To: design team. Subject: press loading robot, kick-off.

We supply builders of press lines, who place our machines between presses of many makes. They want a floor-standing four-axis robot that takes a stamping out of one press and sets it in the next. Plan for 300 a year, at a factory cost of 8,000 euros or less.

The work:
- Payload 5 kg, gripper and stamping together, with its centre up to 150 mm off the tool axis.
- The tool flange reaches at least 950 mm from the axis about which the robot swings, and travels at least 450 mm in a straight line into and out of the press.
- At least 300 mm of vertical travel, with the flange 1,200 mm or less above the floor at its lowest.
- Stations lie up to 120° to either side. The part must turn at least 160° either way.
- Eight transfers a minute between stations 110° apart, repeating within ±0.3 mm.

The room:
- The last 500 mm of arm behind the tool axis enters the die space. Tool flange included, gripper and its hose excluded, it may be 80 mm high and 100 mm wide.
- During entry nothing that moves may lie more than 200 mm to either side of the line of entry.
- Floor space 1,000 x 800 mm, mass 300 kg at most. It must work standing loose on a level floor, because lines get rearranged.

Connections: 220 V single phase, 2.4 kW; shop air at 0.5 MPa; tool flange to ISO 9409-1-40-4-M6; signals to press, fence and line.

The air carries oil mist and metal dust. If mains or air fails, the robot must neither drop the stamping nor sink. The emergency stop follows IEC 60204-1.

Processes and suppliers are open.

The designer's answer:

**1. A straight way in sets the order of the axes**

From the floor up the robot lifts, swings, reaches and turns its tool. An elbow arm is the obvious rival. With two 475 mm links for 950 mm of reach, its elbow stands √(475² − 250²) = 404 mm off the line when the flange is back at 500 mm; the limit is 200 mm. A lift at the arm's tip also loses, since 300 mm of slide cannot fit in 80 mm of height.

I take 350 mm of lift, ±135° of swing, 500 mm of reach (flange at 588 to 1,088 mm) and ±180° at the wrist. A planned transfer lasts 6.1 s. Its hardest moves are 100 mm of lift in 0.3 s, 5.5 m/s² at the peak, and 200 mm of reach in 0.45 s, 4.9 m/s².

**2. Only a tube enters the die**

The arm is an 80 x 50 x 4 mm aluminium tube. A wrist motor with gearhead and plate stands 184 mm tall, so it cannot sit at the tip. It stands 676 mm behind the wrist axis, and a belt inside the tube carries the torque. The openings for pulley and belt lie over the carriage, not in the free length. There 50 N bends the tube by 50 × 615³ / (3 × 69,500 × 389,000) = 0.14 mm.

**3. The swing loads the wrist**

I size for a payload centre 200 mm off axis. At 227°/s and full reach it asks 5 × 3.96² × 1.088 × 0.2 = 17 N m. The motor gives 1.27 × 10 × 42/24 × 0.9 = 20 N m. It is held to 1,500 rpm, so it draws 200 W of its 400 W and still turns the tool at 514°/s. An emergency stop asks an estimated 31 N m. The drive's limit of 33 N m puts 33 / 0.0334 = 988 N on a steel-cord belt good for 1,000 N. What pretension leaves in the slack side comes on top, so that limit must come down or the belt grow wider.

**4. Reach by belt, with one reduction**

Carriage, arm and payload weigh about 16 kg, so they need 16 × 4.9 = 78 N plus friction. A 400 W motor straight on the 24-tooth pulley gives 1.27 / 0.0191 × 0.9 = 60 N, so it would run over its rating in the hardest strokes. A belt stage of 18 to 48 teeth raises that to 160 N. A ball screw would also do the work, but the cost aim favours an open belt clamped under the carriage. Two size 20 rails on the bed's flanks carry four blocks.

**5. Leads through the middle of the swing**

A loop of cables outside the joint could snag in a ±135° swing. The reducer is therefore hollow, with a cable tube of 26 mm bore through it, and its motor stands beside the axis behind a 23:67 spur pair. The leads twist over 500 mm, 270° per metre.

The spur pair sits on the reducer's input. Its 0.16 mm of backlash then shows as 0.16 / 50.25 / 27 × 1,088 = 0.13 mm at the flange; on the output it would be 3.5 mm. The 750 W motor could give 2.39 × 78.7 × 0.9 = 169 N m, so the reducer's 98 N m rated and 245 N m peak are the limits.

A steel dog and wedge stop an overrun at ±137° through a 40 mm buffer, at an estimated 14.5 kN. Two dowels in each take the blow. Their round holes are placed within 0.02 mm so that both share it.

**6. Air carries most of the lifted weight**

The screw carries about 800 N. Accelerating it takes 450 N more, 1,250 N in all. A 1 kW motor on a 20 mm lead gives 3.18 × 2π / 0.02 × 0.9 = 900 N; I rate it at 890 N, so the weight alone would take 90% of that without pause. A 1.5 kW motor would bring the four axes to 2.85 kW, over the supply. So a 40 mm air cylinder on a 1 l tank helps: π/4 × 40² × 0.4 = 500 N at the top, and more lower down as the air is compressed.

Two size 25 rails, 164 mm apart, guide a 19 mm steel plate. Shelf and gussets on it carry the 195 x 165 mm column.

**7. A frame for 300 a year, standing loose**

A cast frame needs patterns, and a welded one must be relieved and then machined whole. At 300 a year and this cost aim I screw and dowel the frame together from 15 mm plates and two thicker ribs, each cut and machined on its own.

The feet stand on 510 x 580 mm. Over the shorter side, with the mass centred between the feet, the weight holds 250 × 9.81 × 0.255 = 625 N m, less about 130 N m for the extended arm. The rated reach force, at the raised arm's height, asks 160 × 1.44 = 230 N m. That force already includes holding arm and payload against their outward pull in a swing, and it leaves 265 N m. Braking a rising lift takes off 450 × 0.255 = 115 N m in the planned cycle, but up to (890 + 800 − 500) × 0.255 = 303 N m at the lift's rated force, so the hold isn't shown. Axes that move together are held to rated values. Four holes in the base plate take floor anchors for using peaks together.

**8. Power and air may fail**

Lift, swing and reach have spring-applied brakes. The lift's brake acts through a belt drive, and if a single belt broke there, it would free the screw and let the lift fall. So two steel-cord belts of 10 mm run side by side on the same pulleys: at the drive's limit of 2,600 N the pull is 2,600 × 0.02 / (2π × 0.9 × 0.0239) = 385 N, and either alone bears 500 N. That one holds the lift when the other snaps is to be tested, and each service must check both. The ejector latches, and its check valve holds the vacuum until the cups leak it away; that time must be worked out for each gripper, and a vacuum reservoir added if it is short. If the tank loses pressure, the controller parks the lift on its brake. Stop button, pendant and fence reach the safety relay in two channels; it has the drives brake, then cuts power after 0.5 s. Bearings must be ordered sealed, which the parts list doesn't say yet, and fans draw through filters against the mist.

**How the pieces are made**

- Frame plates: S235, plasma cut or sawn, with only their working faces, edges and holes machined.
- Column, bed and arm: sawn 6063 sections, machined where they meet other pieces.
- Blocks, plates and cheeks of reach module and wrist: milled 6061; all cuts are open to a cutter.
- Swing gears: 16MnCr5, hobbed and case-hardened, with ground bores.
- Shafts: C45, turned and ground. Spacers: free-cutting steel, turned.
- Covers and cabinet: 1.5 mm DC01, folded and powder coated; the flat top covers are 2 mm.
- Where two dowels locate a piece, one enters a hole and the other a slot 2 mm longer than wide. Only the swing stop has two round holes.

**Bought**

Servos and drives, reducer, gearhead, guides, ball screw, belts, pulleys, drag chains, cylinder, air set, ejector, switchgear and connectors.

**Assembly and service**

1. Screw the frame together and bolt it to the base with its feet.
2. Fit rails, ball screw, decks, lift motor and its two belts.
3. Fit lift carriage, cylinder and column. Plug in the swing motor's leads and lower in the swing drive, built on the bench.
4. Fit panel, electrical box, air set, shell and top covers.
5. Bolt on the reach module, then carriage and arm.
6. Slide in the wrist with its endless belt. Lower its drive into the belt's loop and draw the plate back to tension it.
7. Fit tray, chain, the other leads and covers. Test earth, brakes and stops.

Before the lift belts come off, an M12 screw through the lift plate into the frame wall holds the lift. The air set hangs outside the door, so it is drained and locked off with the box shut.

**Check against the brief**

- Payload 5 kg, 150 mm off axis: met by calculation, at most 31 × 0.75 = 23 N m in an emergency stop against the drive's 33 N m.
- Reach 950 mm, straight travel 450 mm: met, 1,088 and 500 mm.
- Lift 300 mm, flange at 1,200 mm or lower: met, 350 mm and 1,055 mm.
- Swing ±120°, part ±160°: met, ±135° and ±180°.
- Eight transfers a minute: 6.1 s planned against 7.5 s; to be tested.
- ±0.3 mm: to be tested. The spur pair alone takes 0.13 mm when the swing reverses. Each arc minute lost in the reducer adds 0.32 mm; its supplier must state it.
- Die space 80 x 100 mm: met, 67 x 89 mm over cap screws and vacuum fitting.
- 200 mm beside the line: met, 136 mm at the tray.
- Floor 1,000 x 800 mm: met, 877 x 720 mm over feet and tank gauge.
- Mass 300 kg: estimated at 250 kg, perhaps 270 kg; to be weighed.
- Standing loose: missed. Even at rated forces the hold is in doubt, so the limits for axes that move together must be worked out anew; an emergency stop brakes with more and may tip it. Before release that braking, by drives and spring brakes alike, must be brought within what the feet hold when all axes stop at once. The swing stops in about 0.2 s at 245 N m; at its rated 98 N m it would take 0.2 × 245 / 98 = 0.5 s, all that the relay gives, so the relay's delay has to be worked out with it. The model doesn't have this braking yet, and it is then to be tested. Until then the robot may run only on its floor anchors.
- 220 V: met. 2.4 kW: the axes are rated at 2.35 kW together and the 24 V supply adds up to 120 W, 2.47 kW before losses, so the limit holds only while they don't all run at full rating. The controller therefore caps the axes' joint shaft power at 1.7 kW. With 80% assumed through drives and motors and 85% through the 24 V supply, that draws 1.7 / 0.8 + 0.12 / 0.85 = 2.27 kW. The hardest lift stroke asks at most 1,250 × 0.52 / 0.9 = 720 W of it; the cycle under that cap is to be tested.
- Air at 0.5 MPa: met for the cylinder, at 0.4 MPa; the ejector's vacuum after the filter's pressure drop must be worked out.
- Tool flange: met, four M6 on a 40 mm circle. Signals: met, sockets for press, fence and line.
- Oil mist, loss of mains or air, emergency stop: to be tested.
- 8,000 euros: not costed. The screwed frame, reach belt and folded covers serve it.

Trade-offs and open points:
- The wrist has no brake. How far the part turns on when the mains fails must be worked out, and a braked motor fitted if it can strike the press. Its belt has about 1% in hand at the drive's limit, before pretension.
- With the arm fully in, the flange's rim is 23 mm ahead of the reach module. A gripper that extends further back must hang below the module or point away.
- The rubber cable holder in the tray must be made to order.
- Edges of the large sheet covers are brushed by hand before folding.

design.py (build123d, millimetres) builds the pieces and their assembly, and ends with product, the parts list, where each made piece names the folder of its shop programs. Its other words: bodies: what moves as one, the first standing still; joins: how the copies of a body hold; joints: a tree, each at 0 in the pose drawn; stops: copies that meet at the end of a range; loops: pins that close a linkage; couples: gears, screws, belts and cables; cables: drawn only; order: each copy with the way it comes from, and how far; show: about six seconds of the product at work; carries: the load of its use; yearly: how many are made in a year; spec: the ratings, loads, sizes and flows of such a product; drives: what moves each axis; tools: tool points with their payload; tolerances: datums, sizes and fits that matter, by piece. Part 1 of 6:

FILE: design.py
"""Four-axis press loading robot for 5 kg: lift, swing, reach and wrist.

Sizes are in the robot's own axes: the origin on the floor under the swing axis, x forward along the arm, y to its left.
FACING turns the robot so that it faces -y."""

import math
from collections import namedtuple
from functools import cache

from build123d import *


FACING = Rot(0, 0, -90)
FRONT, BACK, LEFT, RIGHT, UP, DOWN = (1, 0, 0), (-1, 0, 0), (0, 1, 0), (0, -1, 0), (0, 0, 1), (0, 0, -1)
CUT = Mode.SUBTRACT
CENTRE = [(0, 0)]


def pairs(us, vs):
    return [(u, v) for u in us for v in vs]


def about(middle, span):
    return middle - span / 2, middle + span / 2


def both(half):
    return -half, half


def row(middle, pitch, count):
    return [middle + (k - (count - 1) / 2) * pitch for k in range(count)]


def ring(diameter, count, start=0.0, centre=(0, 0)):
    turns = [math.radians(start + 360 * k / count) for k in range(count)]
    return [(centre[0] + diameter / 2 * math.cos(a), centre[1] + diameter / 2 * math.sin(a)) for a in turns]


def shifted(pattern, du, dv):
    return [(u + du, v + dv) for u, v in pattern]


def swung(pattern, angle):
    cos, sin = math.cos(math.radians(angle)), math.sin(math.radians(angle))
    return [(u * cos - v * sin, u * sin + v * cos) for u, v in pattern]


def mirrored(half):
    """An outline that is symmetric about its first axis, from its one half."""
    return half + [(u, -v) for u, v in reversed(half)]


# Screws: pitch, clearance hole, counterbore (diameter, depth), cap head, button head (diameter, height), key, nut
PITCH = {3: 0.5, 4: 0.7, 5: 0.8, 6: 1, 8: 1.25, 10: 1.5, 12: 1.75, 20: 2.5}
CLEAR = {3: 3.4, 4: 4.5, 5: 5.5, 6: 6.6, 8: 9, 10: 11, 12: 13.5}
SINK = {4: (8, 4.4), 5: (9.5, 5.4), 6: (11, 6.4), 8: (14, 8.4), 10: (17.5, 10.4)}
CAP_HEAD = {3: 5.5, 4: 7, 5: 8.5, 6: 10, 8: 13, 10: 16, 12: 18}
BUTTON_HEAD = {3: (5.7, 1.65), 4: (7.6, 2.2), 5: (9.5, 2.75), 6: (10.5, 3.3)}
HEX_KEY = {3: 2.5, 4: 3, 5: 4, 6: 5, 8: 6, 10: 8, 12: 10}
CLINCH = {4: (5.4, 7.9), 5: (6.4, 8.7)}  # hole, body
KEYS = {14: (5, 2, 2.3), 16: (5, 2, 2.3), 17: (5, 2, 2.3), 19: (6, 2.5, 2.8)}  # DIN 6885: width, height over the shaft, depth in the hub
KEY_H = {5: 5}
LEAD_IN, N7, PRESSED = 0.5, 0.02, 0.08  # what a bearing's seat is under size, and a pressed spigot over
DOWEL_SLOT = 2  # how much longer than wide the slot is that takes the second of two dowels
SHEET, BEND_R, CORNER_GAP = 1.5, 2, 0.5  # all folded covers
FOLD = SHEET + BEND_R

LIFT_RANGE, SWING_RANGE, REACH_RANGE, WRIST_RANGE = (-175, 175), (-135, 135), (-290, 210), (-180, 180)
OVERTRAVEL, OVERSWING = 5, 2  # beyond it to the buffers

# Base
BASE_X, BASE_L, BASE_W, BASE_T, BASE_TOP = -75, 650, 700, 15, 135
BASE_EDGE = 0.5  # its cut edges are broken so much
FEET = pairs(about(BASE_X, 510), both(290))
FOOT_D, FOOT_H, PAD_T, STUD = 140, 36, 6, 20
ANCHORS, ANCHOR_D = pairs(about(BASE_X, 280), both(315)), 14  # for M12 floor anchors

# Lift frame, of machined plates that are screwed and dowelled together
PLATE_T = 15
FRAME_Z = BASE_TOP + PLATE_T
FRAME_FOOT = mirrored([(-290, 165), (85, 165), (135, 115)])
FRAME_BOLTS = pairs((-140, -20), both(126)) + pairs([100], both(100))
FRAME_DOWELS = pairs([-80], both(126))
WALL_X, WALL_H = -166, 708
WALL_BACK = WALL_X - PLATE_T
WALL_SLOTS, WALL_SLOT = [(-146, 486), (134, 110)], (28, 60)  # cable ways
SEAT_DEPTH, SEAT_W = 1, 206  # one milled band carries both ribs and both screw supports
SEAT_X = WALL_X - SEAT_DEPTH
WALL_FOOT_SCREWS, WALL_DOWELS = pairs([(WALL_BACK + SEAT_X) / 2], (*both(125), *both(40))), pairs([(WALL_BACK + SEAT_X) / 2], both(82))
BRACE_Y = 148
BRACE_YS = both(BRACE_Y + PLATE_T / 2)
BRACE = [(0, 0), (230, 0), (230, 20), (70, 450), (0, 450)]
BRACE_BACK_SCREWS, BRACE_FOOT_SCREWS, BRACE_HOLDS = row(225, 130, 4), row(125, 80, 3), [(40, 70), (170, 70), (40, 320)]
FOOT_SCREWS = WALL_FOOT_SCREWS + shifted(pairs(BRACE_FOOT_SCREWS, BRACE_YS), WALL_X, 0)
RIB_W, RIB_H, RIB_SHOULDER = 40, 30, 2
TOP_BAR_NOSE, TOP_BAR_NOTCH = -62, (-104, 100)

# Cabinet
CAB_FRONT, CAB_REAR, CAB_W, CAB_CORNER, CAB_Z, CAB_TOP, TOP_T = 160, -500, 380, 70, 151, 875, 2
CAB_H = CAB_TOP - TOP_T - CAB_Z
CAB_Y = CAB_W / 2
WALL_Y = CAB_Y - SHEET
SHELL_SCREWS = pairs([WALL_X - PLATE_T / 2], row(616, 233, 3))
SHELL_LIP = 25
SHELL_NUTS = pairs([CAB_FRONT - 14], both(80))
FRONT_FAN_Z, SIDE_FAN = 276, (-326, 341)
FANS = {60: (25, 50, 64), 120: (38, 105, 125)}  # size: depth, hole pitch, guard
GUARD_T = 4
BOX_L = WALL_BACK - CAB_REAR
BOX_FLANGE, BOX_JAMB, BOX_LIP = 29, 30, 24
BOX_SCREWS = pairs(both(CAB_Y - 15), row(510, 310, 3))
BOX_NUTS = pairs((-470, -260), both(CAB_Y - 14))
ROOF_SCREWS, TOP_COVER_SCREWS = pairs([-150], both(165)), pairs([-72], both(165))  # into the top bar
LOUVRE_X, LOUVRE_Z, LOUVRE = -341, row(720, 25, 8), (180, 12, 5)
ISOLATOR = (-341, 582)
SOCKETS, MAINS_INLET, FENCE_SOCKET = [(-293, 217), (-293, 270), (-405, 270)], (-405, 217), (-349, 243)
SOCKET_D, INLET_D, FENCE_D, BUTTON_D = 16, 20, 12, 22
SILL_TOP, HEADER_Z, DOOR_Y, DOOR_LAP, DOOR_LIP = 190, 779, 157, 8, 15  # the rear face
GASKET_T, DOOR_OUT = 3, 2  # foam, and what it is squeezed to
JAMB_SEAL, JAMB_SQUEEZE = (10, 5), 1.5  # it stands 4.5 off the jamb's edge, and the door's lip presses it back by a third
DOOR_X, DOOR_Z = CAB_REAR - DOOR_OUT, SILL_TOP - DOOR_LAP
DOOR_H = HEADER_Z + DOOR_LAP - DOOR_Z
HINGE_Y, HINGE_Z, HINGE_T, HINGE_HOLES = -158.5, (300, 670), 5, pairs([14.5], both(12))
LOCK_Y, LOCK_Z, LOCK_D, LOCK_L = 110, (SILL_TOP + 22, HEADER_Z - 22), 19, 14
DOOR_KNOB = (LOCK_Y, (SILL_TOP + HEADER_Z) / 2)
STOP_BUTTON = (-90, 828)
COLUMN_GAP, WIPER_W, WIPER_T = 3, 15, 2
LOCK_PLAY = 0.2  # for the coats; the gasket takes it up

# Linear guides, HGR rails with flanged HGW blocks
Guide = namedtuple("Guide", "rail_w rail_h sink screw hole height width length across along thread flange")
GUIDE_25 = Guide(23, 22, 9, 6, 7, 36, 70, 84, 57, 45, 8, 16)
GUIDE_20 = Guide(20, 17.5, 8.5, 5, 6, 30, 63, 77.5, 53, 40, 6, 11)
RAIL_PITCH, NIPPLE_UNDER = 60, 7  # a block's grease nipple lies so far under its face

# Servo motors: square, pilot, bolt circle, screw, shaft, shaft length, flange thickness
Servo = namedtuple("Servo", "square pilot circle screw shaft reach flange")
SERVO_80, SERVO_60 = Servo(80, 70, 90, 6, 19, 35, 8), Servo(60, 50, 70, 5, 14, 30, 7)
LIFT_MOTOR_L, SWING_MOTOR_L, REACH_MOTOR_L, WRIST_MOTOR_L = 170, 170, 145, 106
ENCODER_L, PLUG_H = 24, 14
GEARHEAD_D, GEARHEAD_L, ADAPTOR_L, GEARHEAD_FLANGE, GEARHEAD_PILOT, GEARHEAD_SHAFT = 60, 46, 24, (70, 14), 52, (16, 36)
GEARHEAD_SCREWS, ADAPTOR_W, ADAPTOR_PLUG = ring(62, 4, 45), 62, (10, 4)

# Toothed belts, HTD 5M; their teeth aren't drawn
BELT_PITCH, BELT_BACK, PITCH_LINE = 5, 1.7, 0.57
LIFT_TEETH, REACH_TEETH, MAIN_BELT_W, MAIN_PULLEY_W, PULLEY_FLANGE = 30, 24, 20, 25, 1.5


def tip_radius(teeth):
    return round(teeth * BELT_PITCH / (2 * math.pi) - PITCH_LINE, 2)


def belt_centres(length, first, second):
    straight, step = length - (first + second) * BELT_PITCH / 2, (second - first) * BELT_PITCH / math.pi
    return round((straight + math.sqrt(straight ** 2 - 2 * step ** 2)) / 4, 1)


# Lift
LIFT_RAIL_X, LIFT_RAIL_Y, LIFT_RAIL_Z, LIFT_RAIL_L = WALL_X + RIB_H, 82, 534, 640
LIFT_RAIL_HOLES = row(LIFT_RAIL_Z, RAIL_PITCH, 11)
RIB_DOWELS = about(LIFT_RAIL_Z, 9 * RAIL_PITCH)
TOP_BAR_SCREWS = pairs([WALL_X + RIB_H / 2], both(LIFT_RAIL_Y))
TOP_WALL_SCREWS = pairs([WALL_X - PLATE_T / 2], both(140))
POST_D, POST_H, DECK_T = 20, 46, 12
DECK_Z = FRAME_Z + POST_H
DECK_TOP = DECK_Z + DECK_T
LIFT_BUFFER, LOW_BUFFERS, HIGH_BUFFERS = (30, 40, 8), both(36), both(111)  # a pair takes 60 J in 10 mm; 15 mm are free
LIFT_X, LIFT_W, LIFT_T = LIFT_RAIL_X + GUIDE_25.height, 244, 19
LIFT_Z = DECK_TOP + LIFT_BUFFER[1] + OVERTRAVEL - LIFT_RANGE[0]
LIFT_H = FRAME_Z + WALL_H - LIFT_BUFFER[1] - OVERTRAVEL - LIFT_RANGE[1] - LIFT_Z
LIFT_FACE = LIFT_X + LIFT_T
LIFT_BLOCK_ZS = (35, 159)
LIFT_BLOCKS = pairs(both(LIFT_RAIL_Y), LIFT_BLOCK_ZS)
LIFT_BLOCK_SCREWS = [p for y, z in LIFT_BLOCKS for p in pairs(about(y, GUIDE_25.across), about(z, GUIDE_25.along))]
LIFT_DOWEL = 8
DATUM_PINS = pairs([LIFT_RAIL_Y - (GUIDE_25.width + LIFT_DOWEL) / 2], LIFT_BLOCK_ZS)  # the left blocks' datum edges lie against them
SERVICE_HOLE, NUT_NIPPLE = (26, 22), (-26, 22)  # for service an M12 screw in the first reaches into the wall, and holds the lift without its belts
SERVICE_STOPS = [(SERVICE_HOLE[0], LIFT_Z + SERVICE_HOLE[1] + lift) for lift in (0, LIFT_RANGE[1])]
SUPPORT_H, SUPPORT_W, SUPPORT_TOP, SUPPORT_PITCH = 34, 88, 60, 70  # BK20 and BF20
FIXED_Z, FIXED_L, FLOATING_Z, FLOATING_L = 216, 35, 802, 26
FIXED_SCREWS = pairs(both(SUPPORT_PITCH / 2), about(FIXED_L / 2, 19))
FLOATING_SCREWS = pairs(both(SUPPORT_PITCH / 2), [FLOATING_L / 2])
SCREW_X, SCREW_D, SCREW_LEAD, JOURNAL_D, SCREW_END, SCREW_KEY_L = SEAT_X + SUPPORT_H, 25, 20, 20, 17, 20
NUT_D, NUT_FLANGE, NUT_FLANGE_T = 40, 62, 12
NUT_SCREWS = ring(51, 2, 60) + ring(51, 2, 120)
NUT_Z, NUT_BLOCK_H, NUT_BLOCK_W, NUT_BLOCK_BACK = 87, 40, 88, 26
NUT_BLOCK_SCREWS, NUT_DOWELS = pairs(both(34), about(NUT_BLOCK_H / 2, 20)), pairs(both(20), [NUT_BLOCK_H / 2])
LIFT_BELT_L, LIFT_BELT_W, LIFT_BELTS, LIFT_PULLEY_Z = 500, 10, both(5.25), 182.5  # two belts side by side; either alone bears the drive's limit
LIFT_CENTRES = belt_centres(LIFT_BELT_L, LIFT_TEETH, LIFT_TEETH)
LIFT_MOTOR_X = SCREW_X + LIFT_CENTRES
MOTOR_DECK, MOTOR_POSTS = (116, 134), pairs(both(40), both(52))
CYLINDER_X, CYLINDER_D, CYLINDER_NOSE, CYLINDER_HEAD, STROKE, PISTON_L = -42, 47, 32, 35, 400, 25
CYLINDER_L = STROKE + PISTON_L + 2 * CYLINDER_HEAD
ROD_D, ROD_THREAD, ROD_PITCH, ROD_THREAD_L = 16, 12, 1.25, 24  # M12 x 1.25, the rod end of a 40 bore to ISO 4395
JOINT_H, JOINT_SOCKET = 40, 13  # the floating joint between deck and rod
ROD_Z = DECK_TOP + JOINT_H - JOINT_SOCKET + 2
AIR_PORT, AIR_PITCH, VENT_Z, PORT_OUT = 9.728, 0.907, 20, 14  # G1/8
ROD_DECK_X, ROD_DECK, ROD_POSTS = -63, (86, 150), pairs(both(27), both(62))
DECK_POSTS = shifted(MOTOR_POSTS, LIFT_MOTOR_X, 0) + shifted(ROD_POSTS, ROD_DECK_X, 0)
LUG_Z, LUG_T, LUG_W, LUG_NOSE = 48, 20, 72, 30
LUG_SCREWS = pairs(both(25), [LUG_T / 2])
CYLINDER_Z = LIFT_Z + LUG_Z + LUG_T
ROD_L = CYLINDER_Z + (CYLINDER_L + PISTON_L) / 2 - ROD_Z
SHELF_T, SHELF_L, SHELF_W, SHELF_WINDOW = 20, 200, 174, (122, 104, 80)
SHELF_Z = LIFT_Z + LIFT_H - SHELF_T
SHELF_SCREWS, SHELF_DOWELS = pairs((-72, -26, 26, 72), [SHELF_T / 2]), pairs(both(42), [SHELF_T / 2])
PLATE_DOWELS = DATUM_PINS + shifted(NUT_DOWELS, 0, NUT_Z) + shifted(SHELF_DOWELS, 0, SHELF_Z - LIFT_Z)
GUSSET_Y, GUSSET_T = 74.5, 15
GUSSET = [(0, 0), (190, 0), (190, -43), (30, -178), (0, -178)]
GUSSET_BACK_SCREWS, GUSSET_TOP_SCREWS = (-158, -88, -23), (55, 165)

# Column
COLUMN_X, COLUMN_L, COLUMN_W, COLUMN_TOP = 17.5, 195, 165, 1060
COLUMN_WALL, PORT_D, COLUMN_THREAD = 5, 18, 22
COLUMN_Z = LIFT_Z + LIFT_H
TOP_PLATE_T = 15
COLUMN_H = COLUMN_TOP - TOP_PLATE_T - COLUMN_Z
COLUMN_PORTS = pairs(about(COLUMN_X, 175), both(56))
COLUMN_DOWELS, DOWEL_BOSS = [(-55, -74), (40, 74)], 14
COLUMN_NOTCH, NOTCH_R = (75, 52, 32), 6  # for the leads and their plugs: x, width, height
NOTCH_X, NOTCH_Z = COLUMN_NOTCH[0], COLUMN_Z + COLUMN_NOTCH[2] / 2

# Swing
REDUCER_FLANGE, REDUCER_FLANGE_T, REDUCER_BODY, REDUCER_H, OUTPUT_D, OUTPUT_H = 147, 10, 120, 34, 110, 52
REDUCER_PILOT, REDUCER_RATIO, INPUT_PILOT = 110, 27, 40
REDUCER_SCREWS, OUTPUT_SCREWS, INPUT_SCREWS = ring(131, 8, 22.5), ring(80, 6, 30), ring(54, 4, 45)
MODULE, GEAR_TEETH, PINION_TEETH, BACKLASH = 1.5, 67, 23, 0.08
GEAR_W, PINION_W, PINION_HUB, PINION_HUB_L = 16, 18, 30, 12
SWING_MOTOR_X = MODULE * (GEAR_TEETH + PINION_TEETH) / 2
CASE_H, CASE_D, CASE_NOSE, CASE_W, CASE_FLOOR = 45, 144, 107, 108, 18
MOTOR_RING, RING_SEAT, GREASE_PORT = 1.5, (74, 1.15), [(82, 0)]  # an O-ring's cord and seat round the motor's pilot
CASE_Z = COLUMN_TOP - TOP_PLATE_T - CASE_H
GEAR_Z = CASE_Z + CASE_FLOOR + 2
PINION_Z = GEAR_Z - 1 - PINION_HUB_L
CASE_SCREWS = [(0, 64), (-64, 0), (0, -64), (70, -47), (70, 47)]
CASE_DOWELS = [(-45, -45), (90, 30)]
TUBE_D, TUBE_BORE, TUBE_COLLAR, TUBE_COLLAR_T, SEAL = 32, 26, 44, 3, (42, 7)  # every lead's plug passes the bore
TUBE_LEAD = (29, 4)  # the taper for the seal's lip, to ISO 6194: diameter and length
COLLAR_GAP = 0.2
OUTPUT_Z = COLUMN_TOP + OUTPUT_H
TUBE_L = OUTPUT_Z - CASE_Z + TUBE_LEAD[1] + 2
FLANGE_D, FLANGE_T, FLANGE_SKIRT, SADDLE_T, SADDLE_L = 150, 28, 3, 15, 240
CABLE_BORE, CABLE_SLOT = 56, 26
SADDLE_Z = OUTPUT_Z + FLANGE_T
SADDLE_SCREWS, SADDLE_DOWELS, SADDLE_DOWEL = pairs(both(24), both(59)), pairs([0], both(59)), 8

# Swing stop: a dog on the flange, with a buffer on each flank that takes 120 J in 16.5 mm at 14.5 kN, and a wedge on the top plate.
# In each, two dowels take the blow, 12 kN on the worse, and two screws its tipping
STOP_TURN, STOP_DOWEL, STOP_SINK = -25, (10, 30), 11.5
STOP_POSITION = 0.02  # to share the blow both dowels stand in round holes, which are placed so closely
DOG_R, DOG_L, DOG_W, DOG_DROP, DOG_HEAD, DOG_HEAD_Z = 62, 46, 20, 40, 84, (8, FLANGE_T - 1)
DOG_SCREWS, DOG_DOWELS = (pairs(both(y), [sum(DOG_HEAD_Z) / 2]) for y in (15, 31))
SWING_BUFFER = (40, 40, 8)
BUFFER_SEAT = (SWING_BUFFER[0] / 2 - DOG_R - DOG_L, SWING_BUFFER[0] / 2 - DOG_DROP)
WEDGE_X, WEDGE_TAIL, WEDGE_H = (77, 110), (124, 4), OUTPUT_H
WEDGE_SCREWS, WEDGE_DOWELS = pairs((88, 104), [0]), pairs([103], both(16))
WEDGE_ANGLE = math.radians(180 - SWING_RANGE[1] - OVERSWING)
WEDGE = mirrored([(x, x * math.tan(WEDGE_ANGLE) - (DOG_W / 2 + SWING_BUFFER[1]) / math.cos(WEDGE_ANGLE)) for x in WEDGE_X] + [WEDGE_TAIL])

# Reach module
BED_REAR, BED_FRONT, BED_W, BED_H = -310, 483, 70, 72
BED_WALL, BED_WEB, BED_GROOVE, RAIL_SEAT = 15, 6, 25, 1
BED_Z = SADDLE_Z + SADDLE_T + BED_H / 2
BED_Y = (BED_W - BED_WALL) / 2
BED_SCREWS, BED_DOWELS = pairs((-105, -60, 60, 105), both(BED_Y)), [(-82, BED_Y), (82, -BED_Y)]
BED_END_SCREWS = pairs(both(BED_Y), both(26))
REACH_RAIL_X, REACH_RAIL_Y, REACH_RAIL_L = 132, BED_W / 2 - RAIL_SEAT, 700
REACH_RAIL_HOLES = row(REACH_RAIL_X, RAIL_PITCH, 12)
END_L, END_W, IDLER_X, DISC_D = 57, 80, 26, 36
END_POCKET, END_SINK, IDLER_W, AXLE_D, DISC_SINK = (30, 45, 51), 12, 24, 12, 3
TAKE_UP, TENSION_Y = 5, 22  # the idler's travel, and where two screws draw its axle
AXLE_L = END_W - 2 * DISC_SINK - 0.6  # short, so that the discs clamp it to the block
DRIVE_L, DRIVE_POCKET, DRIVE_SHAFT_X, SHAFT_D = 60, (32, 58, 56), -28, 17
TAIL_L, TAIL_Y, TAIL_H, TAIL_SCREWS = 28, (-27, 8), 36, pairs([-76], both(9))  # carries the motor's plate
OUTER_BEARING, INNER_BEARING, BEARING_LIP = (17, 22.8, 35, 10), (17, 21.2, 30, 7), (26, 4.5)  # 6003 and 6903
BEARING_FLOAT = 0.5  # the 6003 locates the shaft; the 6903 slides in its seat, so far off the lip
KEEPER, KEEPER_SCREWS, SEAT_SHOULDER = (30.5, 51, 2), ring(42, 4, 45), 30.5  # it clamps the 6003 against its shoulder
OUTER_FACE, INNER_FACE = BED_W / 2 - KEEPER[2], BEARING_LIP[1] + BEARING_FLOAT - BED_W / 2
SHAFT_SPACER_L = OUTER_FACE - OUTER_BEARING[3] - MAIN_PULLEY_W / 2
SMALL_TEETH, LARGE_TEETH, STAGE_BELT_L, STAGE_BELT_W, STAGE_W, STAGE_Y, STAGE_KEY_L = 18, 48, 375, 15, 18.4, -47.5, 14  # the reduction
SMALL_GRUB_L = 4  # the small pulley's set screw ends under the roots of its teeth
DRIVE_X, STAGE_CENTRES = BED_REAR + DRIVE_SHAFT_X, belt_centres(STAGE_BELT_L, SMALL_TEETH, LARGE_TEETH)
REACH_MOTOR_X = DRIVE_X - STAGE_CENTRES
REACH_PLATE = ((-33, 66), 66, 8)  # from the motor's axis
REACH_PLATE_SCREWS = shifted(TAIL_SCREWS, BED_REAR - REACH_MOTOR_X, 0)
REACH_CENTRES = BED_FRONT + IDLER_X - DRIVE_X
CARRIAGE_X, CARRIAGE_L, CARRIAGE_T, CHEEK_T, CHEEK_H = 178, 170, 10, 14, 71
CHEEK_Y = REACH_RAIL_Y + GUIDE_20.height
CHEEK_TOP = BED_H / 2 + 1
CARRIAGE_Y = CHEEK_Y + CHEEK_T
CARRIAGE_Z = BED_Z + CHEEK_TOP
REACH_BLOCKS = both(40)
REACH_BLOCK_SCREWS = [p for x in REACH_BLOCKS for p in pairs(about(x, GUIDE_20.along), both(GUIDE_20.across / 2))]
CHEEK_SCREWS = row(0, 40, 3)
CLAMP_L, CLAMP_W, CLAMP_PLATE, CLAMP_SCREWS = 150, 38, (80, 6), pairs(row(0, 20, 4), both(13.5))
GROOVE, BAR_SCREWS, KEY_WAY = (3, MAIN_BELT_W + 3, 2.1), pairs((108, 143), [0]), 11  # for the belt's teeth; from the arm into the clamp bar, and the way for their key
BELT_TOP = tip_radius(REACH_TEETH) + BELT_BACK
CLAMP_H = CHEEK_TOP - BELT_TOP
REACH_BUFFER, REACH_BUFFERS = (16, 20, 5), pairs(both(9.5), [CLAMP_H / 2])  # a pair takes 8 J in 5 mm; 10 mm are free
CLAMP_X = BED_FRONT - OVERTRAVEL - REACH_RANGE[1] - REACH_BUFFER[1] - CLAMP_L / 2
STOP_L, STOP_T, STOP_TONGUE, STOP_SCREWS = 30, 8, 14, pairs(both(8), both(BED_Y))
STOP_X = CLAMP_X - CLAMP_L / 2 - REACH_BUFFER[1] + REACH_RANGE[0] - OVERTRAVEL - STOP_L / 2

# Orange covers of the module
COVER_REAR, COVER_L, COVER_Y, COVER_Z, COVER_H = -497, 242, 62, 1120, 116
HOOD_L, HOOD_W, HOOD_H = 107, 65, 82
PAN_LEG, PAN_BED_SCREWS, PAN_BLOCK_SCREWS = 22, pairs([-280], both(BED_Y)), pairs([-358], both(20))
PAN_SCREWS = PAN_BLOCK_SCREWS + PAN_BED_SCREWS
BAFFLE_X, BAFFLE_W, BAFFLE_T, BAFFLE_NOTCH = (125, 235), 113, 3, 14  # keeps fingers from the belts
COVER_SCREWS, HOOD_FLOOR_SCREWS = pairs((112, 222), [13]), pairs((28, 72), [13])
HOOD_SCREWS, HOOD_TONGUE, COVER_NOTCH = pairs((25, 82), [COVER_Y - 16]), 26, (8, 92, 104)
PAN_SPACER_L = BED_Z - BED_H / 2 - COVER_Z - SHEET - BAFFLE_T
TRAY_REAR, TRAY_L, TRAY_W, TRAY_H = -255, 490, 50, 42
TRAY_NOTCH = 50

# Cables
CABLE_D, THIN_D, CORE_D, LANE = 6, 4, 3.5, 6.5  # servo cables and hoses, signal cables, single cores; their pitch in a bundle
FAT_D, CABLE_CLAMP_T = 8, 8  # the drives' mains cable and the air cylinder's hose
FAT_LANE, EARTH_LANE = (-1.15, -1.15), (0.5, 1.7)  # column and layer
LIFT_EARTH, HEAD_EARTH, ARM_EARTH = (28, -50), (-203, -BED_Y), (92, -16)  # each link's own earth screw
COUPLER_D, COUPLER_L, UNION_D, UNION_L = 16, 45, 13, 34  # the arm's leads part in the tray: each half of an M12 connector, and the hose's union
HOLDER_X, HOLDER_L, HOLDER_H, HOLDER_PITCH, HOLDER_EARTH = -60, 16, 40, (22, 20), 19.5
COUPLER_X = HOLDER_X - 25

# Drag chains
LINK_PITCH, LINK_H, LINK_W, LINK_INSIDE, LINK_BAR, LINK_PIN, CHAIN_R = 40, 35, 40, 28, 3.5, 11, 60
END_HOLES = pairs([26], both(7))  # from the pin
BRACKET_T, BRACKET_W, BRACKET_LEG, CHAIN_OFF = 3, 40, 68, 33
BRACKET_HOLES = pairs(both(12), [-60])
REACH_CHAIN_Y = -CARRIAGE_Y - CHAIN_OFF
TRAY_Z = BED_Z - BED_H / 2
REACH_ANCHOR_X, REACH_END_X, REACH_LINKS = 165, 144, 14
LIFT_CHAIN_X, LIFT_CHAIN_Y, LIFT_ANCHOR_Z, LIFT_END_Z, LIFT_LINKS = -45, -BRACE_Y + CHAIN_OFF, 500, 552, 13
TRAY_ARMS, TRAY_ARM_W, TRAY_ARM_T = (-170, REACH_ANCHOR_X - END_HOLES[0][0]), 36, 6
TRAY_ARM_SCREWS = pairs(both(8), [-BED_Y])
TRAY_SCREWS = [(0, REACH_CHAIN_Y + y) for _, y in END_HOLES]

# Arm and wrist
ARM_REAR, ARM_TIP, ARM_W, ARM_H, NOSE_T = -15, 928, 80, 50, 5
ARM_WALL = 4
ARM_Z = CARRIAGE_Z + CARRIAGE_T
ARM_TOP = ARM_Z + ARM_H
ARM_SCREWS, ARM_DOWELS = pairs((120, 244), both(17)), [(120, 0), (255, 0)]
WRIST_X, WRIST_MOTOR_X = 878, 202
WRIST_TEETH, WRIST_DRIVE_TEETH, WRIST_RATIO, WRIST_BELT_W = 42, 24, 10, 20
MOTOR_PLATE, PLATE_SLOTS = (108, 76, 8), pairs(both(41), both(30))
PLATE_BACK, PLATE_FORWARD = 3, 9  # it slides back to tension the belt, and forward until the belt passes the pulley's flange
PLATE_TRAVEL, PLATE_MIDDLE = PLATE_BACK + PLATE_FORWARD, WRIST_MOTOR_X + (PLATE_FORWARD - PLATE_BACK) / 2
MOTOR_PLATE_SCREWS = shifted(PLATE_SLOTS, PLATE_MIDDLE, 0)
PULLEY_WAY, PILOT_DEPTH, BUTTON_SINK = 46, 3.5, (10, 3)
RIVET_NUT = (7, 11)  # M5, with a flush head: hole, and length as set
BELT_WINDOW_AT, BELT_WINDOW = (PLATE_MIDDLE, 27), (80, 28)  # in the arm's left wall, where the belt is laid on its pulley and seen to run true
BELT_COVER, BELT_COVER_SCREWS = (110, 40), pairs(both(49), [0])
BLOCK_BACK, BLOCK_SLOT, BLOCK_SCREWS = 40, 23.5, pairs(both(28), both(26))
BLOCK_PLAY, BLOCK_CORNER, BLOCK_LEAD = 1.5, 2.5, 1  # so that it enters any tube within EN 755-8
BLOCK_Y, BLOCK_TOP = ((size - BLOCK_PLAY) / 2 - ARM_WALL for size in (ARM_W, ARM_H))
WRIST_LEVEL = ARM_H - ARM_WALL - BLOCK_TOP  # the middle of block and belt, over the arm's underside
NUT_SLOT, FLANGE_SLOT = (34, 12), (53, 25)  # open to the tip, for the wrist goes in and out as a unit: width and corner
WRIST_BEARING, BEARING_SHOULDER = (25, 28.8, 37, 7), 33  # 6805
WRIST_SEAT = round(WRIST_BEARING[2] - N7, 2)
IDLER_BEARING = (12, 17.1, 28, 8)  # 6001
BELT_TRACK, SPINDLE_PULLEY_W, WRIST_HUB = WRIST_BELT_W + 1, 22.5, 11  # both pulleys have two flanges, for their shafts stand upright
BEARING_Z = BLOCK_TOP - WRIST_BEARING[3]
SPACER_H = BEARING_Z - SPINDLE_PULLEY_W / 2
TOOL_D, TOOL_T, TOOL_PILOT, TOOL_SCREWS, TOOL_DOWEL = 50, 11, (25, 6.5), ring(40, 4, 45), ring(40, 1)  # ISO 9409-1-40-4-M6
TOOL_Z = -WRIST_LEVEL - 8
SPINDLE_BORE, SPINDLE_THREAD, SPINDLE_NUT, SPINDLE_FLAT = 12, 20, (32, 6), (14, 1)  # KM4; the set screw's flat
SPINDLE_SHIM = (20, 28, 1)  # DIN 988
CAP_D, CAP_T, CAP_NOSE = 56, 6.5, 40
CAP_POCKET, CAP_SCREWS = (36, 4), pairs([0], both(23))
VACUUM_Y, VACUUM_Z, VACUUM_X = 27, -(BLOCK_TOP + BLOCK_SLOT / 2) / 2, -27  # ports in the wrist block
VALVE_BOX_L, VALVE_BOX_H = 147, 72
VALVE_SKIRT, VALVE_SCREWS = 15, pairs((12, 125), [-9])
VALVE_NOTCH, VALVE_HOLE = (55, 100, 26), (20, 50, 20)  # cable ways
EJECTOR_X, EJECTOR_Y, EJECTOR, HOSE_HOLE = 30, 22, (56, 24, 50), (92, VACUUM_Y)
EJECTOR_SCREWS, HOSE_HOLE_D = pairs(both(33), [0]), 11
CHECK_VALVE, CHECK_VALVE_X, CHECK_VALVE_Z = (12, 14), 4, 42  # in the ejector's vacuum port, clear of its screws

# Electrical panel, laid out in y and z
PANEL_GAP, PANEL_T, PANEL_W, PANEL_Z, PANEL_H = 10, 2, 244, 512, 680
PANEL_X = WALL_BACK - PANEL_GAP - PANEL_T
PANEL_SCREWS = pairs(both(112), (185, 635)) + pairs(both(30), [843])
DRIVE_Z, DRIVE_H, DRIVE_TAB = 745, 160, 84
LARGE_DRIVE, SMALL_DRIVE = (55, 170), (42, 150)
LARGE_DRIVES, SMALL_DRIVES = pairs((88, 22), [DRIVE_Z]), pairs((-40, -94), [DRIVE_Z])
DRIVE_SCREWS = [(y, z + dz) for y, z in LARGE_DRIVES + SMALL_DRIVES for dz in both(DRIVE_TAB)]
DIN_Z, DIN_L, DIN_HOLES = (300, 560), 236, row(0, 105, 3)  # EN 60715, 35 x 7.5
DIN_SCREWS = pairs(DIN_HOLES, DIN_Z)
Device = namedtuple("Device", "y z width height depth")
BREAKER = Device(95, DIN_Z[0], 36, 85, 70)
CONTACTORS = [Device(y, DIN_Z[0], 45, 80, 85) for y in (45, -5)]
TERMINALS = Device(-70, DIN_Z[0], 62, 50, 45)
CONTROLLER = Device(60, DIN_Z[1], 100, 90, 75)
SAFETY_RELAY = Device(-15, DIN_Z[1], 45, 100, 110)
SUPPLY = Device(-70, DIN_Z[1], 40, 110, 110)
FILTER, RESISTOR = Device(58, 215, 100, 45, 40), Device(95, 428, 40, 110, 20)
FILTER_TERMINAL_H = 8
FILTER_SCREWS = pairs(about(FILTER.y, FILTER.width + 14), [FILTER.z])
RESISTOR_SCREWS = pairs([RESISTOR.y], about(RESISTOR.z, RESISTOR.height + 14))
EARTH_STUD, FLOOR_STUD, DOOR_STUD = (-80, 205), (-440, -155), (-125, 250)
BOARD_AT, BOARD, BOARD_STAND = (-28, 428), (170, 100, 1.6), 8
BOARD_HOLES = pairs(row(0, 80, 3), both(45))
BOARD_SCREWS = shifted(BOARD_HOLES, *BOARD_AT)
FLOOR_Z = CAB_Z + 2 * SHEET

# Air set, on the outside of the door, where it is read, drained and locked off with the box shut; laid out in y and z
AIR_Z, AIR_OUT, AIR_BODY, AIR_START = 640, 50, 40, 85
AIR_WIDTHS = DUMP_W, SPACER_W, FILTER_W, BRANCH_W, _, BALANCE_W, VENT_W = (40, 6, 40, 20, 6, 40, 30)  # along the flow
AIR_YS = DUMP_Y, _, FILTER_Y, BRANCH_Y, _, BALANCE_Y, VENT_Y = [AIR_START - sum(AIR_WIDTHS[:k]) - width / 2 for k, width in enumerate(AIR_WIDTHS)]
AIR_BRACKETS, AIR_BRACKET_HOLES, AIR_FOOT_T = pairs(AIR_YS[1::3], [AIR_Z]), pairs([0], both(30)), 3
PUSH_IN, BOWL, BOWL_DRAIN = (12, 10), (34, 70), (8, 12)
TANK_AT, TANK_D, TANK_L, TANK_BOSS, TANK_SCREWS = (0, 365), 90, 230, 12, pairs(both(55), both(82))
TANK_PORTS = FILL_PORT, SWITCH_PORT, CYLINDER_FEED = (55, 25, -5)  # over its middle, toward the hinge
SWITCH = (22, 32)
AIR_SCREWS = [p for middle in AIR_BRACKETS for p in shifted(AIR_BRACKET_HOLES, *middle)] + shifted(TANK_SCREWS, *TANK_AT)
GLAND_Y, GLAND_D, GLAND_L, GLAND_THREAD = -112, 16, 22, 8
GLANDS = {"Ejector": (730, CABLE_D), "Switch": (TANK_AT[1] + SWITCH_PORT, THIN_D), "Tank": (TANK_AT[1] + CYLINDER_FEED, FAT_D)}  # height, and what it grips
GLAND_HOLES = [(GLAND_Y, z) for z, _ in GLANDS.values()]


# ---------------------------------------------------------------- features


def spots(out, level, pattern):
    """Places on a face that looks toward out; level is its coordinate, pattern gives the other two."""
    k = [abs(v) for v in out].index(1)
    return [Plane((*p[:k], level, *p[k:]), x_dir=FRONT if k else LEFT, z_dir=out).location for p in pattern]


def block(x, y, z, mode=Mode.ADD):
    with Locations((sum(x) / 2, sum(y) / 2, sum(z) / 2)):
        Box(abs(x[1] - x[0]), abs(y[1] - y[0]), abs(z[1] - z[0]), mode=mode)


def boss(places, d, height):
    with Locations(*places):
        Cylinder(d / 2, height, align=(Align.CENTER, Align.CENTER, Align.MIN))


def drilled(places, d, depth):
    with Locations(*places):
        Cylinder(d / 2, depth, align=(Align.CENTER, Align.CENTER, Align.MAX), mode=CUT)


def tapped(places, m, depth):
    """A blind thread, with its core hole three pitches deeper."""
    drilled(places, m, depth)
    drilled(places, round(m - PITCH[m] + 0.01, 1), depth + 3 * PITCH[m])


def sunk(places, m, depth, sink=None):
    """A clearance hole with a counterbore for a cap screw."""
    drilled(places, CLEAR[m], depth)
    drilled(places, SINK[m][0], sink or SINK[m][1])


def bored(places, d, depth):
    """A seat with its lead-in."""
    drilled(places, d, depth)
    with Locations(*places):
        Cone(d / 2, d / 2 + LEAD_IN, LEAD_IN, align=(Align.CENTER, Align.CENTER, Align.MAX), mode=CUT)


def window(places, u, v, depth, radius=None):
    """A pocket with round corners, or without a radius a slot."""
    with BuildSketch() as shape:
        if radius:
            RectangleRounded(u, v, radius)
        else:
            SlotOverall(max(u, v), min(u, v), rotation=90 * (v > u))
    for place in places:
        extrude(place * shape.sketch, amount=-depth, mode=CUT)


def dowel_seats(places, d, depth):
    """For two dowels that stand in the mating piece: a hole, and a slot that points at it and takes up the error of their distance."""
    hole, slot = places
    toward = (slot.inverse() * hole).position
    drilled([hole], d, depth)
    window([slot * Rot(0, 0, math.degrees(math.atan2(toward.Y, toward.X)))], d + DOWEL_SLOT, d, depth)


def outline(points, radius=0):
    with BuildSketch() as sketch:
        with BuildLine():
            Polyline(*points, close=True)
        make_face()
        if radius:
            fillet(sketch.vertices(), radius)
    return sketch.sketch


def turned(points, mode=Mode.ADD):
    """Revolves an outline of (diameter, z) about the z axis."""
    revolve(Plane.XZ * outline([(d / 2, z) for d, z in points]), Axis.Z, mode=mode)


def flange(corner, out, up, length, leg, wing=0.0, t=SHEET, r=BEND_R):
    """A right-angle bend and its leg. corner: the middle of its outside edge; out: the way from the web to that edge; wing: how far the leg reaches past each end of the bend."""
    plane = Plane(corner, x_dir=out, z_dir=Vector(out).cross(Vector(up)))
    with BuildSketch() as bend:
        with Locations((-r - t, r + t)):
            Circle(r + t)
            Circle(r, mode=CUT)
            Rectangle(r + t, r + t, align=(Align.MIN, Align.MAX), mode=Mode.INTERSECT)
    extrude(plane * bend.sketch, amount=length / 2, both=True)
    extrude(plane * outline([(-t, r + t), (0, r + t), (0, leg), (-t, leg)]), amount=length / 2, both=True)
    if wing:
        extrude(plane * outline([(-t, r + t + 1), (0, r + t + 1), (0, leg), (-t, leg)]), amount=length / 2 + wing, both=True)


def keyway(bore, z):
    """The hub's keyway, toward +x."""
    width, _, depth = KEYS[bore]
    block((0, bore / 2 + depth), both(width / 2), z, CUT)


def key(shaft, z):
    """A parallel key in its shaft, toward +x."""
    width, height, _ = KEYS[shaft]
    block((0, shaft / 2 + height), both(width / 2), z)


def keyseat(shaft, z, length):
    width, height, _ = KEYS[shaft]
    window(spots(FRONT, shaft / 2, [(0, z)]), width, length, KEY_H[width] - height)


def involute(teeth):
    """The outline of a spur gear of 20 degrees, with a tooth on +x."""
    pitch, angle = MODULE * teeth / 2, math.radians(20)
    base, tip, root = pitch * math.cos(angle), pitch + MODULE, pitch - 1.25 * MODULE

    def half(radius):
        roll = math.acos(min(base / radius, 1))
        return (math.pi * MODULE / 2 - BACKLASH) / (2 * pitch) + math.tan(angle) - angle - math.tan(roll) + roll

    def at(radius, turn):
        return radius * math.cos(turn), radius * math.sin(turn)

    radii, step = [root + (tip - root) * k / 5 for k in range(6)], 2 * math.pi / teeth
    with BuildSketch() as sketch:
        with BuildLine():
            for turn in (step * k for k in range(teeth)):
                Spline(*[at(r, turn - half(r)) for r in radii])
                ThreePointArc(at(tip, turn - half(tip)), at(tip, turn), at(tip, turn + half(tip)))
                Spline(*[at(r, turn + half(r)) for r in reversed(radii)])
                ThreePointArc(at(root, turn + half(root)), at(root, turn + step / 2), at(root, turn + step - half(root)))
        make_face()
    return sketch.sketch


# ---------------------------------------------------------------- base and lift frame


def make_base_plate():
    with BuildPart() as plate:
        with BuildSketch():
            with Locations((BASE_X, 0)):
                RectangleRounded(BASE_L, BASE_W, 5)
        extrude(amount=BASE_T)
        drilled(spots(UP, BASE_T, ANCHORS), ANCHOR_D, BASE_T)
        chamfer(plate.edges().filter_by(Plane.XY), BASE_EDGE)
        drilled(spots(UP, BASE_T, FEET), STUD, BASE_T)
        drilled(spots(UP, BASE_T, FRAME_BOLTS), 12, BASE_T)
        drilled(spots(UP, BASE_T, FRAME_DOWELS), 10, BASE_T)
    return plate.part


def make_frame_foot():
    with BuildPart() as foot:
        extrude(outline(FRAME_FOOT, 10), amount=PLATE_T, dir=UP)
        drilled(spots(UP, PLATE_T, FRAME_BOLTS), CLEAR[12], PLATE_T)
        dowel_seats(spots(UP, PLATE_T, FRAME_DOWELS), 10, PLATE_T)
        dowel_seats(spots(UP, PLATE_T, WALL_DOWELS), 6, 8)
        drilled(spots(UP, PLATE_T, DECK_POSTS), 8, PLATE_T)
        sunk(spots(DOWN, 0, FOOT_SCREWS), 8, PLATE_T)
    return foot.part


def make_frame_wall():
    supports = shifted(FIXED_SCREWS, 0, FIXED_Z) + shifted(FLOATING_SCREWS, 0, FLOATING_Z)
    with BuildPart() as wall:
        block((-PLATE_T, 0), both(WALL_Y), (0, WALL_H))
        block((-SEAT_DEPTH, 0), both(SEAT_W / 2), (0, WALL_H), CUT)
        window(spots(FRONT, 0, WALL_SLOTS), *WALL_SLOT, PLATE_T)
        for pattern, d in ((supports, 8), (pairs(both(LIFT_RAIL_Y), LIFT_RAIL_HOLES) + PANEL_SCREWS, 6), (pairs(both(LIFT_RAIL_Y), RIB_DOWELS), 10), (BOX_SCREWS, CLEAR[5]), (SERVICE_STOPS, CLEAR[12])):
            drilled(spots(FRONT, 0, shifted(pattern, 0, -FRAME_Z)), d, PLATE_T)
        sunk(spots(BACK, -PLATE_T, pairs(BRACE_YS, BRACE_BACK_SCREWS)), 8, PLATE_T)
        for side in (LEFT, RIGHT):
            tapped(spots(side, side[1] * WALL_Y, shifted(SHELL_SCREWS, -WALL_X, -FRAME_Z)), 5, 11)
        tapped(spots(UP, WALL_H, shifted(TOP_WALL_SCREWS, -WALL_X, 0)), 6, 14)
        tapped(spots(DOWN, 0, shifted(WALL_FOOT_SCREWS, -WALL_X, 0)), 8, 21)
        drilled(spots(DOWN, 0, shifted(WALL_DOWELS, -WALL_X, 0)), 6, 10)
    return wall.part


def make_rail_rib():
    """The rail's screws pass through it into the wall."""
    with BuildPart() as rib:
        block((-SEAT_DEPTH, RIB_H), both(RIB_W / 2), (0, WALL_H))
        block((RIB_H, RIB_H + RIB_SHOULDER), (GUIDE_25.rail_w / 2, RIB_W / 2), (0, WALL_H))
        drilled(spots(FRONT, RIB_H, [(0, z - FRAME_Z) for z in LIFT_RAIL_HOLES]), CLEAR[6], RIB_H + SEAT_DEPTH)
        dowel_seats(spots(BACK, -SEAT_DEPTH, [(0, z - FRAME_Z) for z in RIB_DOWELS]), 10, 12)
        tapped(spots(UP, WALL_H, [(RIB_H / 2, 0)]), 8, 16)
    return rib.part


def make_frame_brace():
    with BuildPart() as brace:
        extrude(Plane.XZ * outline(BRACE), amount=PLATE_T / 2, both=True)
        holes = [(LIFT_CHAIN_X - LINK_H / 2 + z - WALL_X, LIFT_ANCHOR_Z + END_HOLES[0][0] + x - FRAME_Z) for x, z in BRACKET_HOLES]
        drilled(spots(LEFT, PLATE_T / 2, holes), 5, PLATE_T)
        drilled(spots(LEFT, PLATE_T / 2, BRACE_HOLDS), CLEAR[6], PLATE_T)  # they hold it while its edges are milled
        tapped(spots(BACK, 0, pairs([0], BRACE_BACK_SCREWS)) + spots(DOWN, 0, pairs(BRACE_FOOT_SCREWS, [0])), 8, 21)
    return brace.part


def make_top_bar():
    nose, (back, half) = TOP_BAR_NOSE - WALL_X, TOP_BAR_NOTCH
    with BuildPart() as bar:
        extrude(outline(mirrored([(-PLATE_T, WALL_Y - 1), (nose, WALL_Y - 1), (nose, half), (back - WALL_X, half)]), 8), amount=PLATE_T, dir=UP)
        sunk(spots(UP, PLATE_T, shifted(TOP_BAR_SCREWS, -WALL_X, 0)), 8, PLATE_T)
        sunk(spots(UP, PLATE_T, shifted(TOP_WALL_SCREWS, -WALL_X, 0)), 6, PLATE_T)
        drilled(spots(UP, PLATE_T, shifted(ROOF_SCREWS + TOP_COVER_SCREWS, -WALL_X, 0)), 5, PLATE_T)
    return bar.part


def spacer(d, bore, length):
    with BuildPart() as part:
        edge = 0.3
        turned([(bore, 0), (d - 2 * edge, 0), (d, edge), (d, length - edge), (d - 2 * edge, length), (bore, length)])
    return part.part


def make_deck_post():
    return spacer(POST_D, CLEAR[8], POST_H)


def make_motor_deck():
    with BuildPart() as deck:
        with BuildSketch():
            RectangleRounded(*MOTOR_DECK, 8)
        extrude(amount=DECK_T)
        bored(spots(UP, DECK_T, CENTRE), SERVO_80.pilot, DECK_T)
        drilled(spots(UP, DECK_T, ring(SERVO_80.circle, 4, 45)), 6, DECK_T)
        window(spots(UP, DECK_T, MOTOR_POSTS), CLEAR[8] + 8, CLEAR[8], DECK_T)  # slots that tension the belts
    return deck.part


def make_rod_deck():
    with BuildPart() as deck:
        with BuildSketch():
            RectangleRounded(*ROD_DECK, 8)
        extrude(amount=DECK_T)
        drilled(spots(UP, DECK_T, ROD_POSTS), CLEAR[8], DECK_T)
        drilled(spots(UP, DECK_T, [(CYLINDER_X - ROD_DECK_X, 0)]), ROD_THREAD, DECK_T)
    return deck.part


# ---------------------------------------------------------------- lift carriage and column


def pedestal_screws():
    """The screws from behind the lift plate into shelf, gussets and cylinder lug."""
    return shifted(SHELF_SCREWS, 0, SHELF_Z - LIFT_Z) + shifted(pairs(both(GUSSET_Y), GUSSET_BACK_SCREWS), 0, SHELF_Z - LIFT_Z) + shifted(LUG_SCREWS, 0, LUG_Z)

def make_lift_plate():
    with BuildPart() as plate:
        block((0, LIFT_T), both(LIFT_W / 2), (0, LIFT_H))
        sunk(spots(FRONT, LIFT_T, LIFT_BLOCK_SCREWS + shifted(NUT_BLOCK_SCREWS, 0, NUT_Z)), 8, LIFT_T)
        sunk(spots(BACK, 0, pedestal_screws()), 8, LIFT_T)
        for pattern, d in ((PLATE_DOWELS, LIFT_DOWEL), ([SERVICE_HOLE], 12), ([NUT_NIPPLE], 6)):
            drilled(spots(FRONT, LIFT_T, pattern), d, LIFT_T)
        tapped(spots(DOWN, 0, pairs([LIFT_T / 2], LOW_BUFFERS)) + spots(UP, LIFT_H, pairs([LIFT_T / 2], HIGH_BUFFERS)), LIFT_BUFFER[2], 14)
    return plate.part


def make_shelf():
    with BuildPart() as shelf:
        block((0, SHELF_L), both(SHELF_W / 2), (0, SHELF_T))
        drilled(spots(UP, SHELF_T, [(CYLINDER_X - LIFT_FACE, 0)]), CYLINDER_D + 5, SHELF_T)
        window(spots(UP, SHELF_T, [(SHELF_WINDOW[0], 0)]), *SHELF_WINDOW[1:], SHELF_T, 15)  # for the swing motor's air, and the hand that leads the plugs in
        drilled(spots(UP, SHELF_T, shifted(COLUMN_PORTS, -LIFT_FACE, 0)), CLEAR[8], SHELF_T)
        sunk(spots(UP, SHELF_T, pairs(GUSSET_TOP_SCREWS, both(GUSSET_Y))), 8, SHELF_T)
        tapped(spots(BACK, 0, SHELF_SCREWS), 8, 16)
        dowel_seats(spots(BACK, 0, SHELF_DOWELS), LIFT_DOWEL, 10)
        drilled(spots(UP, SHELF_T, shifted(COLUMN_DOWELS, -LIFT_FACE, 0)), 6, 9)
        tapped(spots(UP, SHELF_T, shifted([LIFT_EARTH], -LIFT_FACE, 0)), 4, 8)
    return shelf.part


def make_gusset():
    with BuildPart() as gusset:
        extrude(Plane.XZ * outline(GUSSET), amount=GUSSET_T / 2, both=True)
        tapped(spots(BACK, 0, pairs([0], GUSSET_BACK_SCREWS)), 8, 16)
        tapped(spots(UP, 0, pairs(GUSSET_TOP_SCREWS, [0])), 8, 16)
        holes = [(LIFT_CHAIN_X + 2 * CHAIN_R - LINK_H / 2 + z - LIFT_FACE, LIFT_END_Z + END_HOLES[0][0] + x - SHELF_Z) for x, z in BRACKET_HOLES]
        drilled(spots(LEFT, GUSSET_T / 2, holes), 5, GUSSET_T)
    return gusset.part


def make_nut_block():
    with BuildPart() as part:
        block((-NUT_BLOCK_BACK, LIFT_X - SCREW_X), both(NUT_BLOCK_W / 2), (0, NUT_BLOCK_H))
        chamfer(part.edges().filter_by(Axis.Z).group_by(Axis.X)[0], 12)
        bored(spots(DOWN, 0, CENTRE), NUT_D, NUT_BLOCK_H)
        tapped(spots(DOWN, 0, NUT_SCREWS), 6, 15)
        tapped(spots(FRONT, LIFT_X - SCREW_X, NUT_BLOCK_SCREWS), 8, 16)
        dowel_seats(spots(FRONT, LIFT_X - SCREW_X, NUT_DOWELS), LIFT_DOWEL, 10)
    return part.part


def make_cylinder_lug():
    with BuildPart() as lug:
        block((LIFT_FACE - CYLINDER_X, LUG_NOSE), both(LUG_W / 2), (0, LUG_T))
        fillet(lug.edges().filter_by(Axis.Z).group_by(Axis.X)[-1], 20)
        bored(spots(UP, LUG_T, CENTRE), CYLINDER_NOSE + 0.5, LUG_T)
        tapped(spots(BACK, LIFT_FACE - CYLINDER_X, LUG_SCREWS), 8, 16)
    return lug.part


def make_chain_bracket():
    """Its short leg carries the chain's end on z = 0; its long leg lies against y = 0."""
    fold = 2 * BRACKET_T
    with BuildPart() as bracket:
        block(both(BRACKET_W / 2), (-CHAIN_OFF - LINK_W / 2, -fold), (-BRACKET_T, 0))
        flange((0, 0, 0), LEFT, DOWN, BRACKET_W, BRACKET_LEG, t=BRACKET_T, r=BRACKET_T)
        drilled(spots(UP, 0, [(0, y - CHAIN_OFF) for _, y in END_HOLES]), CLINCH[5][0], BRACKET_T)
        drilled(spots(LEFT, 0, BRACKET_HOLES), CLEAR[5], BRACKET_T)
    return bracket.part


def column_section():
    core = 6.8
    with BuildSketch() as section:
        with Locations((COLUMN_X, 0)):
            RectangleRounded(COLUMN_L, COLUMN_W, 3)
            RectangleRounded(COLUMN_L - 2 * COLUMN_WALL, COLUMN_W - 2 * COLUMN_WALL, 3, mode=CUT)
        with Locations(*COLUMN_PORTS):
            Circle(PORT_D / 2)
            Circle(core / 2, mode=CUT)
        with Locations(*COLUMN_DOWELS):
            Circle(DOWEL_BOSS / 2)
    return section.sketch


def make_column():
    x, width, height = COLUMN_NOTCH
    with BuildPart() as column:
        extrude(column_section(), amount=COLUMN_H)
        drilled(spots(UP, COLUMN_H, COLUMN_PORTS) + spots(DOWN, 0, COLUMN_PORTS), 8, COLUMN_THREAD)
        for end, level in ((UP, COLUMN_H), (DOWN, 0)):
            dowel_seats(spots(end, level, COLUMN_DOWELS), 6, 8)
        window(spots(RIGHT, -COLUMN_W / 2, [(x, 0)]), width, 2 * height, COLUMN_WALL, NOTCH_R)
    return column.part


def make_top_plate():
    with BuildPart() as plate:
        with BuildSketch():
            with Locations((COLUMN_X, 0)):
                RectangleRounded(COLUMN_L, COLUMN_W, 3)
        extrude(amount=TOP_PLATE_T)
        bored(spots(UP, TOP_PLATE_T, CENTRE), REDUCER_PILOT, TOP_PLATE_T)
        drilled(spots(UP, TOP_PLATE_T, REDUCER_SCREWS), 6, TOP_PLATE_T)
        sunk(spots(UP, TOP_PLATE_T, COLUMN_PORTS), 8, TOP_PLATE_T)
        tapped(spots(DOWN, 0, CASE_SCREWS), 6, 10)
        dowel_seats(spots(DOWN, 0, CASE_DOWELS), 5, 9)
        drilled(spots(DOWN, 0, COLUMN_DOWELS), 6, 9)
        drilled(spots(UP, TOP_PLATE_T, GREASE_PORT + swung(WEDGE_SCREWS, STOP_TURN)), 8, TOP_PLATE_T)
        drilled(spots(UP, TOP_PLATE_T, swung(WEDGE_DOWELS, STOP_TURN)), STOP_DOWEL[0], TOP_PLATE_T)
    return plate.part


# ---------------------------------------------------------------- swing


def make_gear_case():
    with BuildPart() as case:
        with BuildSketch() as body:
            with Locations((CASE_NOSE / 2, 0)):
                RectangleRounded(CASE_NOSE, CASE_W, 25)
            Circle(CASE_D / 2)
            fillet(body.vertices().filter_by_position(Axis.X, 30, 60), 12)
        extrude(amount=CASE_H)
        drilled(spots(UP, CASE_H, CENTRE), MODULE * GEAR_TEETH + 12, CASE_H - CASE_FLOOR)
        drilled(spots(UP, CASE_H, [(SWING_MOTOR_X, 0)]), MODULE * PINION_TEETH + 10, CASE_H)
        drilled(spots(DOWN, 0, [(SWING_MOTOR_X, 0)]), *RING_SEAT)
        bored(spots(DOWN, RING_SEAT[1], [(SWING_MOTOR_X, 0)]), SERVO_80.pilot, 3)
        drilled(spots(DOWN, 0, CENTRE), TUBE_D + 2, CASE_FLOOR)
        bored(spots(DOWN, 0, CENTRE), SEAL[0], SEAL[1] + 1)
        tapped(spots(DOWN, 0, ring(SERVO_80.circle, 4, 45, (SWING_MOTOR_X, 0))), 6, 13.5)
        sunk(spots(DOWN, 0, CASE_SCREWS), 6, CASE_H, 8)
        drilled(spots(UP, CASE_H, CASE_DOWELS), 5, 8)
    return case.part


def make_swing_gear():
    with BuildPart() as gear:
        extrude(involute(GEAR_TEETH), amount=GEAR_W, dir=UP)
        bored(spots(UP, GEAR_W, CENTRE), INPUT_PILOT, GEAR_W)
        sunk(spots(DOWN, 0, INPUT_SCREWS), 5, GEAR_W)
    return gear.part


def make_swing_pinion():
    length = PINION_HUB_L + PINION_W
    with BuildPart() as pinion:
        extrude(Plane.XY.offset(PINION_HUB_L) * involute(PINION_TEETH), amount=PINION_W, dir=UP)
        boss(spots(UP, 0, CENTRE), PINION_HUB, PINION_HUB_L)
        bored(spots(DOWN, 0, CENTRE), SERVO_80.shaft, length)
        keyway(SERVO_80.shaft, (0, length))
        drilled(spots(LEFT, PINION_HUB / 2, [(0, PINION_HUB_L / 2)]), 5, PINION_HUB / 2)
    return pinion.part


def make_cable_tube(d=TUBE_D):
    with BuildPart() as tube:
        turned([(TUBE_BORE, 0.5 - TUBE_L), (TUBE_BORE + 1, -TUBE_L), (TUBE_LEAD[0], -TUBE_L), (d, TUBE_LEAD[1] - TUBE_L), (d, 0), (TUBE_COLLAR + PRESSED, 0),
                (TUBE_COLLAR + PRESSED, TUBE_COLLAR_T), (TUBE_BORE + 4, TUBE_COLLAR_T), (TUBE_BORE, TUBE_COLLAR_T - 2)])
    return tube.part
